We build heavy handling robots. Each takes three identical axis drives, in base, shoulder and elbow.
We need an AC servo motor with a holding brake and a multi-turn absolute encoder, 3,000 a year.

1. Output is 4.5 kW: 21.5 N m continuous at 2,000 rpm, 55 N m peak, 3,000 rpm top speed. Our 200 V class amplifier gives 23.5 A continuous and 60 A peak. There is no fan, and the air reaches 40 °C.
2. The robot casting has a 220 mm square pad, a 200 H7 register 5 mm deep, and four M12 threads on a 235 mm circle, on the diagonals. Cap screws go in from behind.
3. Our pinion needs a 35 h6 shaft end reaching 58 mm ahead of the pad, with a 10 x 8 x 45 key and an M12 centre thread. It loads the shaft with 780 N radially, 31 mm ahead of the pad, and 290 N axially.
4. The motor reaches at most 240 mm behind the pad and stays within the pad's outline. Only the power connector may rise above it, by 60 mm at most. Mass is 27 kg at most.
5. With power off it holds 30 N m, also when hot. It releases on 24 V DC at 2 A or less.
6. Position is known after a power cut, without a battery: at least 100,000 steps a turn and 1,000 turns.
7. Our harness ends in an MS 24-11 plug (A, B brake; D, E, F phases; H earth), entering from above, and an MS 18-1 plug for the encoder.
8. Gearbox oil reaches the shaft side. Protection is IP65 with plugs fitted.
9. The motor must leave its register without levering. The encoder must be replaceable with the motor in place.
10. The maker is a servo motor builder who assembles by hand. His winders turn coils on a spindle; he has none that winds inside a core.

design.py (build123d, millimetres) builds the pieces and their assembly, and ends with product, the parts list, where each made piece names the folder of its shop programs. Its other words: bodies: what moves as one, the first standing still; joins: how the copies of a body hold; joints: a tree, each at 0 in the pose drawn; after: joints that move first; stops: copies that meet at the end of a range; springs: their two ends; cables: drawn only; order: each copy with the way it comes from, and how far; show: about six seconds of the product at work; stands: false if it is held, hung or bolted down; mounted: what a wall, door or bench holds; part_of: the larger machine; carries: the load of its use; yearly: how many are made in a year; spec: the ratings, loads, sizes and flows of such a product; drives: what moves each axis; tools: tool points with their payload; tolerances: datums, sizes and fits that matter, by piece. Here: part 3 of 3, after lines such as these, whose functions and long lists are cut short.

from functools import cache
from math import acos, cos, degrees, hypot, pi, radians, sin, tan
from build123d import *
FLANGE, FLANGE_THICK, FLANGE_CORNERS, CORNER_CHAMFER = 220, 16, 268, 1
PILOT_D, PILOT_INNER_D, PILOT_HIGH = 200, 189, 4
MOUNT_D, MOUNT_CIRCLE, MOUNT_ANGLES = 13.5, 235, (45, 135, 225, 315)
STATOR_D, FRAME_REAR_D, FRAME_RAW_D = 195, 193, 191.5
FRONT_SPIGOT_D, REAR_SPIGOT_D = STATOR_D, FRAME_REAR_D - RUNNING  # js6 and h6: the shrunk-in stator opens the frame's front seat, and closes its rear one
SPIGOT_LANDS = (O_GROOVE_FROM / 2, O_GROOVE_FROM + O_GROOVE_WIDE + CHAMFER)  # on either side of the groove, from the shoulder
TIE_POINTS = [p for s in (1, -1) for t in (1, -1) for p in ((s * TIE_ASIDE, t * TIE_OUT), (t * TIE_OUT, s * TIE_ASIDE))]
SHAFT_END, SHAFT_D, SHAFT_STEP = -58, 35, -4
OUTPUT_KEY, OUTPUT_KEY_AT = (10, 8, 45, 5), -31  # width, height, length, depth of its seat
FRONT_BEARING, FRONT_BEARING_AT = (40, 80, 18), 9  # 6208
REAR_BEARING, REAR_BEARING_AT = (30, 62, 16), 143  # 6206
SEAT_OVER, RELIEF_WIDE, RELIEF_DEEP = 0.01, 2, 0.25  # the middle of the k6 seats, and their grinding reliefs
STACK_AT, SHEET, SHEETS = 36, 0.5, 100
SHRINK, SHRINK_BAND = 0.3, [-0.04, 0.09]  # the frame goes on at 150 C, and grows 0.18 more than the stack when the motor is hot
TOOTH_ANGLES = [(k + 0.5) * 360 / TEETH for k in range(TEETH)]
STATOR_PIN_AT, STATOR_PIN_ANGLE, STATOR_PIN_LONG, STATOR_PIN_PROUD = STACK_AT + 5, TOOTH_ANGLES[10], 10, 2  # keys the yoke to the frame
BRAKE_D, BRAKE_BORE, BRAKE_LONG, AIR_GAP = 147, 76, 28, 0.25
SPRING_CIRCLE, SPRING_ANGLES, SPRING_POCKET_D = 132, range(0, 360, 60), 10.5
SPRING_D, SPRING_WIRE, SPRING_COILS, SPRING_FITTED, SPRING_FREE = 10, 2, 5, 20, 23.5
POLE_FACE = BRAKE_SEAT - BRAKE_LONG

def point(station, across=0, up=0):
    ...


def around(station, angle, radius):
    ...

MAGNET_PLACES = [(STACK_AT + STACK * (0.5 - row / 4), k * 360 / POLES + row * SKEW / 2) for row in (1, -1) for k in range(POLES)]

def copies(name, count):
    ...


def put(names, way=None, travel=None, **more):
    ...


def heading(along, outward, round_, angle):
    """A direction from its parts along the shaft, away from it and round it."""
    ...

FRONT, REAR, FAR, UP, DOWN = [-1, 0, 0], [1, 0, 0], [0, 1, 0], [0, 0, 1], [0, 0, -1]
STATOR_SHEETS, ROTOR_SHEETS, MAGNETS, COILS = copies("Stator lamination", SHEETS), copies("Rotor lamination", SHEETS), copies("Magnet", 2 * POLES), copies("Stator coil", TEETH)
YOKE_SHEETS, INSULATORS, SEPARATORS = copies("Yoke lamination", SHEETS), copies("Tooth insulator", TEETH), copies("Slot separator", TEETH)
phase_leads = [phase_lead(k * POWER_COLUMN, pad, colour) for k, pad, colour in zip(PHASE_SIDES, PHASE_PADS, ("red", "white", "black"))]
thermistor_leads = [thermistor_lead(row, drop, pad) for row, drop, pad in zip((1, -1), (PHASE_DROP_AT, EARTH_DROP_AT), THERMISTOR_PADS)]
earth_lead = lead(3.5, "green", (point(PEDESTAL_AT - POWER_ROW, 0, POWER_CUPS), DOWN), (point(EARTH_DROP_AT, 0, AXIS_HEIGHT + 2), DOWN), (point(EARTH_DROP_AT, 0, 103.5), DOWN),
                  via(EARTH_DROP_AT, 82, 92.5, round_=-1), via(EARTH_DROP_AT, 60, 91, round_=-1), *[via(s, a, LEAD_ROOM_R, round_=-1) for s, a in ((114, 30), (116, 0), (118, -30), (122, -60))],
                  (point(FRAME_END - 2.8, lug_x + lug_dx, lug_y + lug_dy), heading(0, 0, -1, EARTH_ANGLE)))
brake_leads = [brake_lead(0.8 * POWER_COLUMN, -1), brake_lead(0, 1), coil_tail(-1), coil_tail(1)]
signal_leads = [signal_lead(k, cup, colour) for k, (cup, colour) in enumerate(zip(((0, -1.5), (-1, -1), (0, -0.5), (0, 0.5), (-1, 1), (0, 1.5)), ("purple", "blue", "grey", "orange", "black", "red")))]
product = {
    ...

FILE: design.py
    "stops": [
        {"joint": "brake release", "at": 0, "between": ["Armature-1", "Brake lining-2"]},
        {"joint": "brake release", "at": AIR_GAP, "between": ["Armature-1", "Brake body-1"]},
        {"joint": "disc float", "at": 0, "between": ["Brake lining-1", "Brake plate-1"]},
        {"joint": "disc float", "at": AIR_GAP, "between": ["Brake lining-2", "Armature-1"]},
    ],
    "springs": [{"copy": f"Brake spring-{k}", "from": ["housing", around(POLE_FACE - AIR_GAP + SPRING_FITTED, a, SPRING_CIRCLE / 2)], "to": ["armature", around(POLE_FACE - AIR_GAP, a, SPRING_CIRCLE / 2)]}
                for k, a in enumerate(SPRING_ANGLES, 1)],
    "drives": [
        {"joint": "shaft", "by": ["Stator lamination-25", "Magnet-1"], "rated": 21.5, "peak": 55, "speed": 3000 * 6, "brake": True},  # rated at 2000 rpm, 3000 at most
    ],
    "tools": [{"on": "Shaft-1", "at": point(OUTPUT_KEY_AT), "payload_kg": 3}],  # the reducer's input pinion
    # Supplies, all from the robot's cabinet, whose stop circuit cuts the first two:
    #   phases U, V, W: servo amplifier, 200 V, 23.5 A rated and 60 A peak; contacts D, E, F, 4 mm2 to the connection board and its twelve coils
    #   brake: brake relay with suppressor, 24 V DC, 1.5 A; contacts A, B, 0.75 mm2 through the brake's plug to its coil; without current it holds
    #   earth: contact H, 4 mm2 to the lug on its bare seat in the rear bracket; on to the frame by bare faces, to pedestal and shell by their screws
    #   encoder: amplifier, 5 V 0.1 A; signal receptacle, three pairs (supply, clock, data) to the encoder plug; its gears count turns without power
    #   thermistors: contacts C and I, 0.25 mm2 to the connection board, which joins the three in series; harness wires and trip input are still to be agreed
    #   fuses and the thermal overload trip are the amplifier's
    "cables": [*phase_leads, *thermistor_leads, earth_lead, *brake_leads, *signal_leads],
    "order": [
        put("Front bracket-1"),
        put(["Front bearing outer ring-1", "Front bearing inner ring-1"], REAR, 30),
        put("Bearing retainer-1", REAR, 10),
        put(copies("Retainer screw", 4), REAR, 20),
        put("Front O-ring-1", REAR, 20),
        {"group": "rotor", "steps": [
            put("Shaft-1"),
            put("End plate-2", FRONT, 160),
            put("Core key-1", FAR, 20),
            *[put(sheet, FRONT, 160) for sheet in reversed(ROTOR_SHEETS)],
            put("End plate-1", FRONT, 100),
            put("Core circlip-1", FRONT, 100),
            *[put(magnet_, heading(0, 1, 0, a), 10) for magnet_, (_, a) in zip(MAGNETS, MAGNET_PLACES)],  # between ribs and end plates, not yet magnetised
            put("Rotor band-1", in_place="wound"),  # then magnetised, and balanced to G2.5 with putty on the end plates
            put("Hub key-1", FAR, 20),
            put("Brake hub-1", REAR, 70),
            put("Hub circlip-1", REAR, 50),
            put(["Rear bearing inner ring-1", "Rear bearing outer ring-1"], REAR, 40)]},
        put("@rotor", REAR, 100),
        put("Bearing circlip-1", FRONT, 80),
        put("Oil seal-1", FRONT, 80),

        {"group": "wound stator", "steps": [
            put(STATOR_SHEETS[0]),
            *[put(sheet, REAR, 5) for sheet in STATOR_SHEETS[1:]],
            *[step for k, (bobbin, coil_, a) in enumerate(zip(INSULATORS, COILS, TOOTH_ANGLES), 1)
              for step in ({"group": f"wound bobbin {k}", "steps": [put(bobbin), put(coil_, in_place="wound")]}, put(f"@wound bobbin {k}", heading(0, 1, 0, a), 40))],
            {"group": "yoke", "steps": [put(YOKE_SHEETS[0]), *[put(sheet, REAR, 5) for sheet in YOKE_SHEETS[1:]]]},
            put("@yoke", FRONT, 70),
            put(SEPARATORS, REAR, 85),
            put(copies("Thermistor", 3), REAR, 20),
            put("Connection board-1", REAR, 10)]},  # then impregnated
        {"group": "stator", "steps": [
            put("Frame-1"),
            put("Stator pin-1", heading(0, 1, 0, STATOR_PIN_ANGLE), 15),
            put("@wound stator", FRONT, 100),
            put("Dowel-1", FRONT, 15),
            put("Dowel-2", REAR, 15)]},
        put("@stator", REAR, 170),
        put("Pedestal gasket-1", UP, 20),
        put("Pedestal-1", UP, 10),
        put(copies("Pedestal washer", 4), UP, 30),
        put(copies("Pedestal screw", 4), UP, 45),
        put("Power gasket-1", UP, 10),
        put("Power receptacle-1", UP, 20),  # with its eight leads soldered on and sleeved; they are drawn down and dressed from the open rear
        put(copies("Shell washer", 4), UP, 25),
        put(copies("Shell screw", 4), UP, 35),
        {"group": "brake", "steps": [
            put("Brake body-1"),
            {"group": "taped coil", "steps": [put("Brake coil-1"), put("Brake coil tape-1", in_place="wound")]},
            put("@taped coil", FRONT, 30),
            put(copies("Brake spring", len(SPRING_ANGLES)), FRONT, 30),
            put("Armature-1", FRONT, 10),
            put(copies("Brake spacer", 3), FRONT, 20),
            {"group": "lined disc", "steps": [put("Brake disc-1"), put("Brake lining-1", FRONT, 5), put("Brake lining-2", REAR, 5)]},
            put("@lined disc", FRONT, 15),  # centred on a mandrel until the springs clamp it
            put(copies("Brake shim", 3), FRONT, 10),
            put("Brake plate-1", FRONT, 10),
            put(copies("Plate screw", 3), FRONT, 40),
            put("Brake guard-1", FRONT, 30),
            put(copies("Guard screw", 3), FRONT, 15),
            put("Brake socket-1", REAR, 30)]},
        {"group": "rear end", "steps": [
            put("Rear bracket-1"),
            put("Earth lug-1", FRONT, 20),
            put("Lock washer-1", FRONT, 20),
            put("Earth screw-1", FRONT, 25),
            put("@brake", FRONT, 50),
            put(copies("Seal washer", 3), REAR, 10),
            put(copies("Brake screw", 3), REAR, 30),
            put("Wave washer-1", FRONT, 70),  # stuck with grease
            put("Bearing O-ring-1", FRONT, 70),
            put("Rear O-ring-1", FRONT, 40),
            put("Brake plug-1", FRONT, 20)]},
        put("@rear end", REAR, 80),  # with the brake closed; the shaft is turned until the spline enters
        put(copies("Tie bolt", len(TIE_POINTS)), REAR, 140),
        put(["Encoder case-1", "Encoder rotor-1"], REAR, 20),
        put("Spindle screw-1", REAR, 65),
        put(copies("Leaf screw", 2), REAR, 45),  # then direct current from U to V and W locks the rotor, and that angle is stored in the encoder as its zero
        {"group": "wired cover", "steps": [put("Encoder cover-1"), put("Signal gasket-1", UP, 10), put("Signal receptacle-1", UP, 20), put(copies("Receptacle screw", 4), UP, 30)]},
        put("Cover gasket-1", REAR, 50),
        put("Encoder plug-1", UP, 10),
        put("@wired cover", REAR, 50),
        put(copies("Cover screw", 4), REAR, 50),
        put("Output key-1", FAR, 15),
        put("Net sleeve-1", FRONT, 60),
    ],
    "show": [
        {"move": {"brake release": AIR_GAP}, "seconds": 0.4},
        {"move": {"disc float": AIR_GAP / 2}, "seconds": 0.2},
        {"move": {"shaft": 1080}, "seconds": 2.4},
        {"move": {"shaft": 990}, "seconds": 0.7},
        {"move": {"shaft": 0}, "seconds": 2},
        {"move": {"disc float": 0, "brake release": 0}, "seconds": 0.4},
    ],
    "carries": [{"on": ["Shaft-1"], "newtons": 780}],
    "spec": {
        "grams": 24000,
        "size": [None, FLANGE, None],
        "volts": 200, "watts": 4500, "ip": 65,  # with both plugs on
        "mates": [["Front bracket-1", f"PCD {MOUNT_CIRCLE}"]],
        "loads": [{"on": "Shaft-1", "newtons": 780, "way": DOWN, "at": point(OUTPUT_KEY_AT)}, {"on": "Shaft-1", "newtons": 290, "way": REAR, "at": point(SHAFT_END)}, {"joint": "shaft", "newton_metres": 55}],
    },
    "tolerances": {
        "Front bracket": {"features": [*[{"at": [FRONT_SPIGOT_D / 2, 0, FLANGE_THICK + z], "size": "js6"} for z in SPIGOT_LANDS], {"at": [PILOT_D / 2, 0, -PILOT_HIGH / 2], "size": "h7"}]},
        "Rear bracket": {"features": [{"at": [REAR_SPIGOT_D / 2, 0, -z], "size": "h6"} for z in SPIGOT_LANDS]},
        "Shaft": {"features": [{"at": [0, (bore + SEAT_OVER) / 2, z + wide / 2], "size": "js6"} for (bore, _, wide), z in ((FRONT_BEARING, FRONT_BEARING_AT), (REAR_BEARING, REAR_BEARING_AT))]},
        "Yoke lamination": {"features": [{"at": [0, (STATOR_D + SHRINK) / 2, SHEET / 2], "size": SHRINK_BAND}]},
    },
    "stands": False,
    "mounted": ["Front bracket-1"],
}
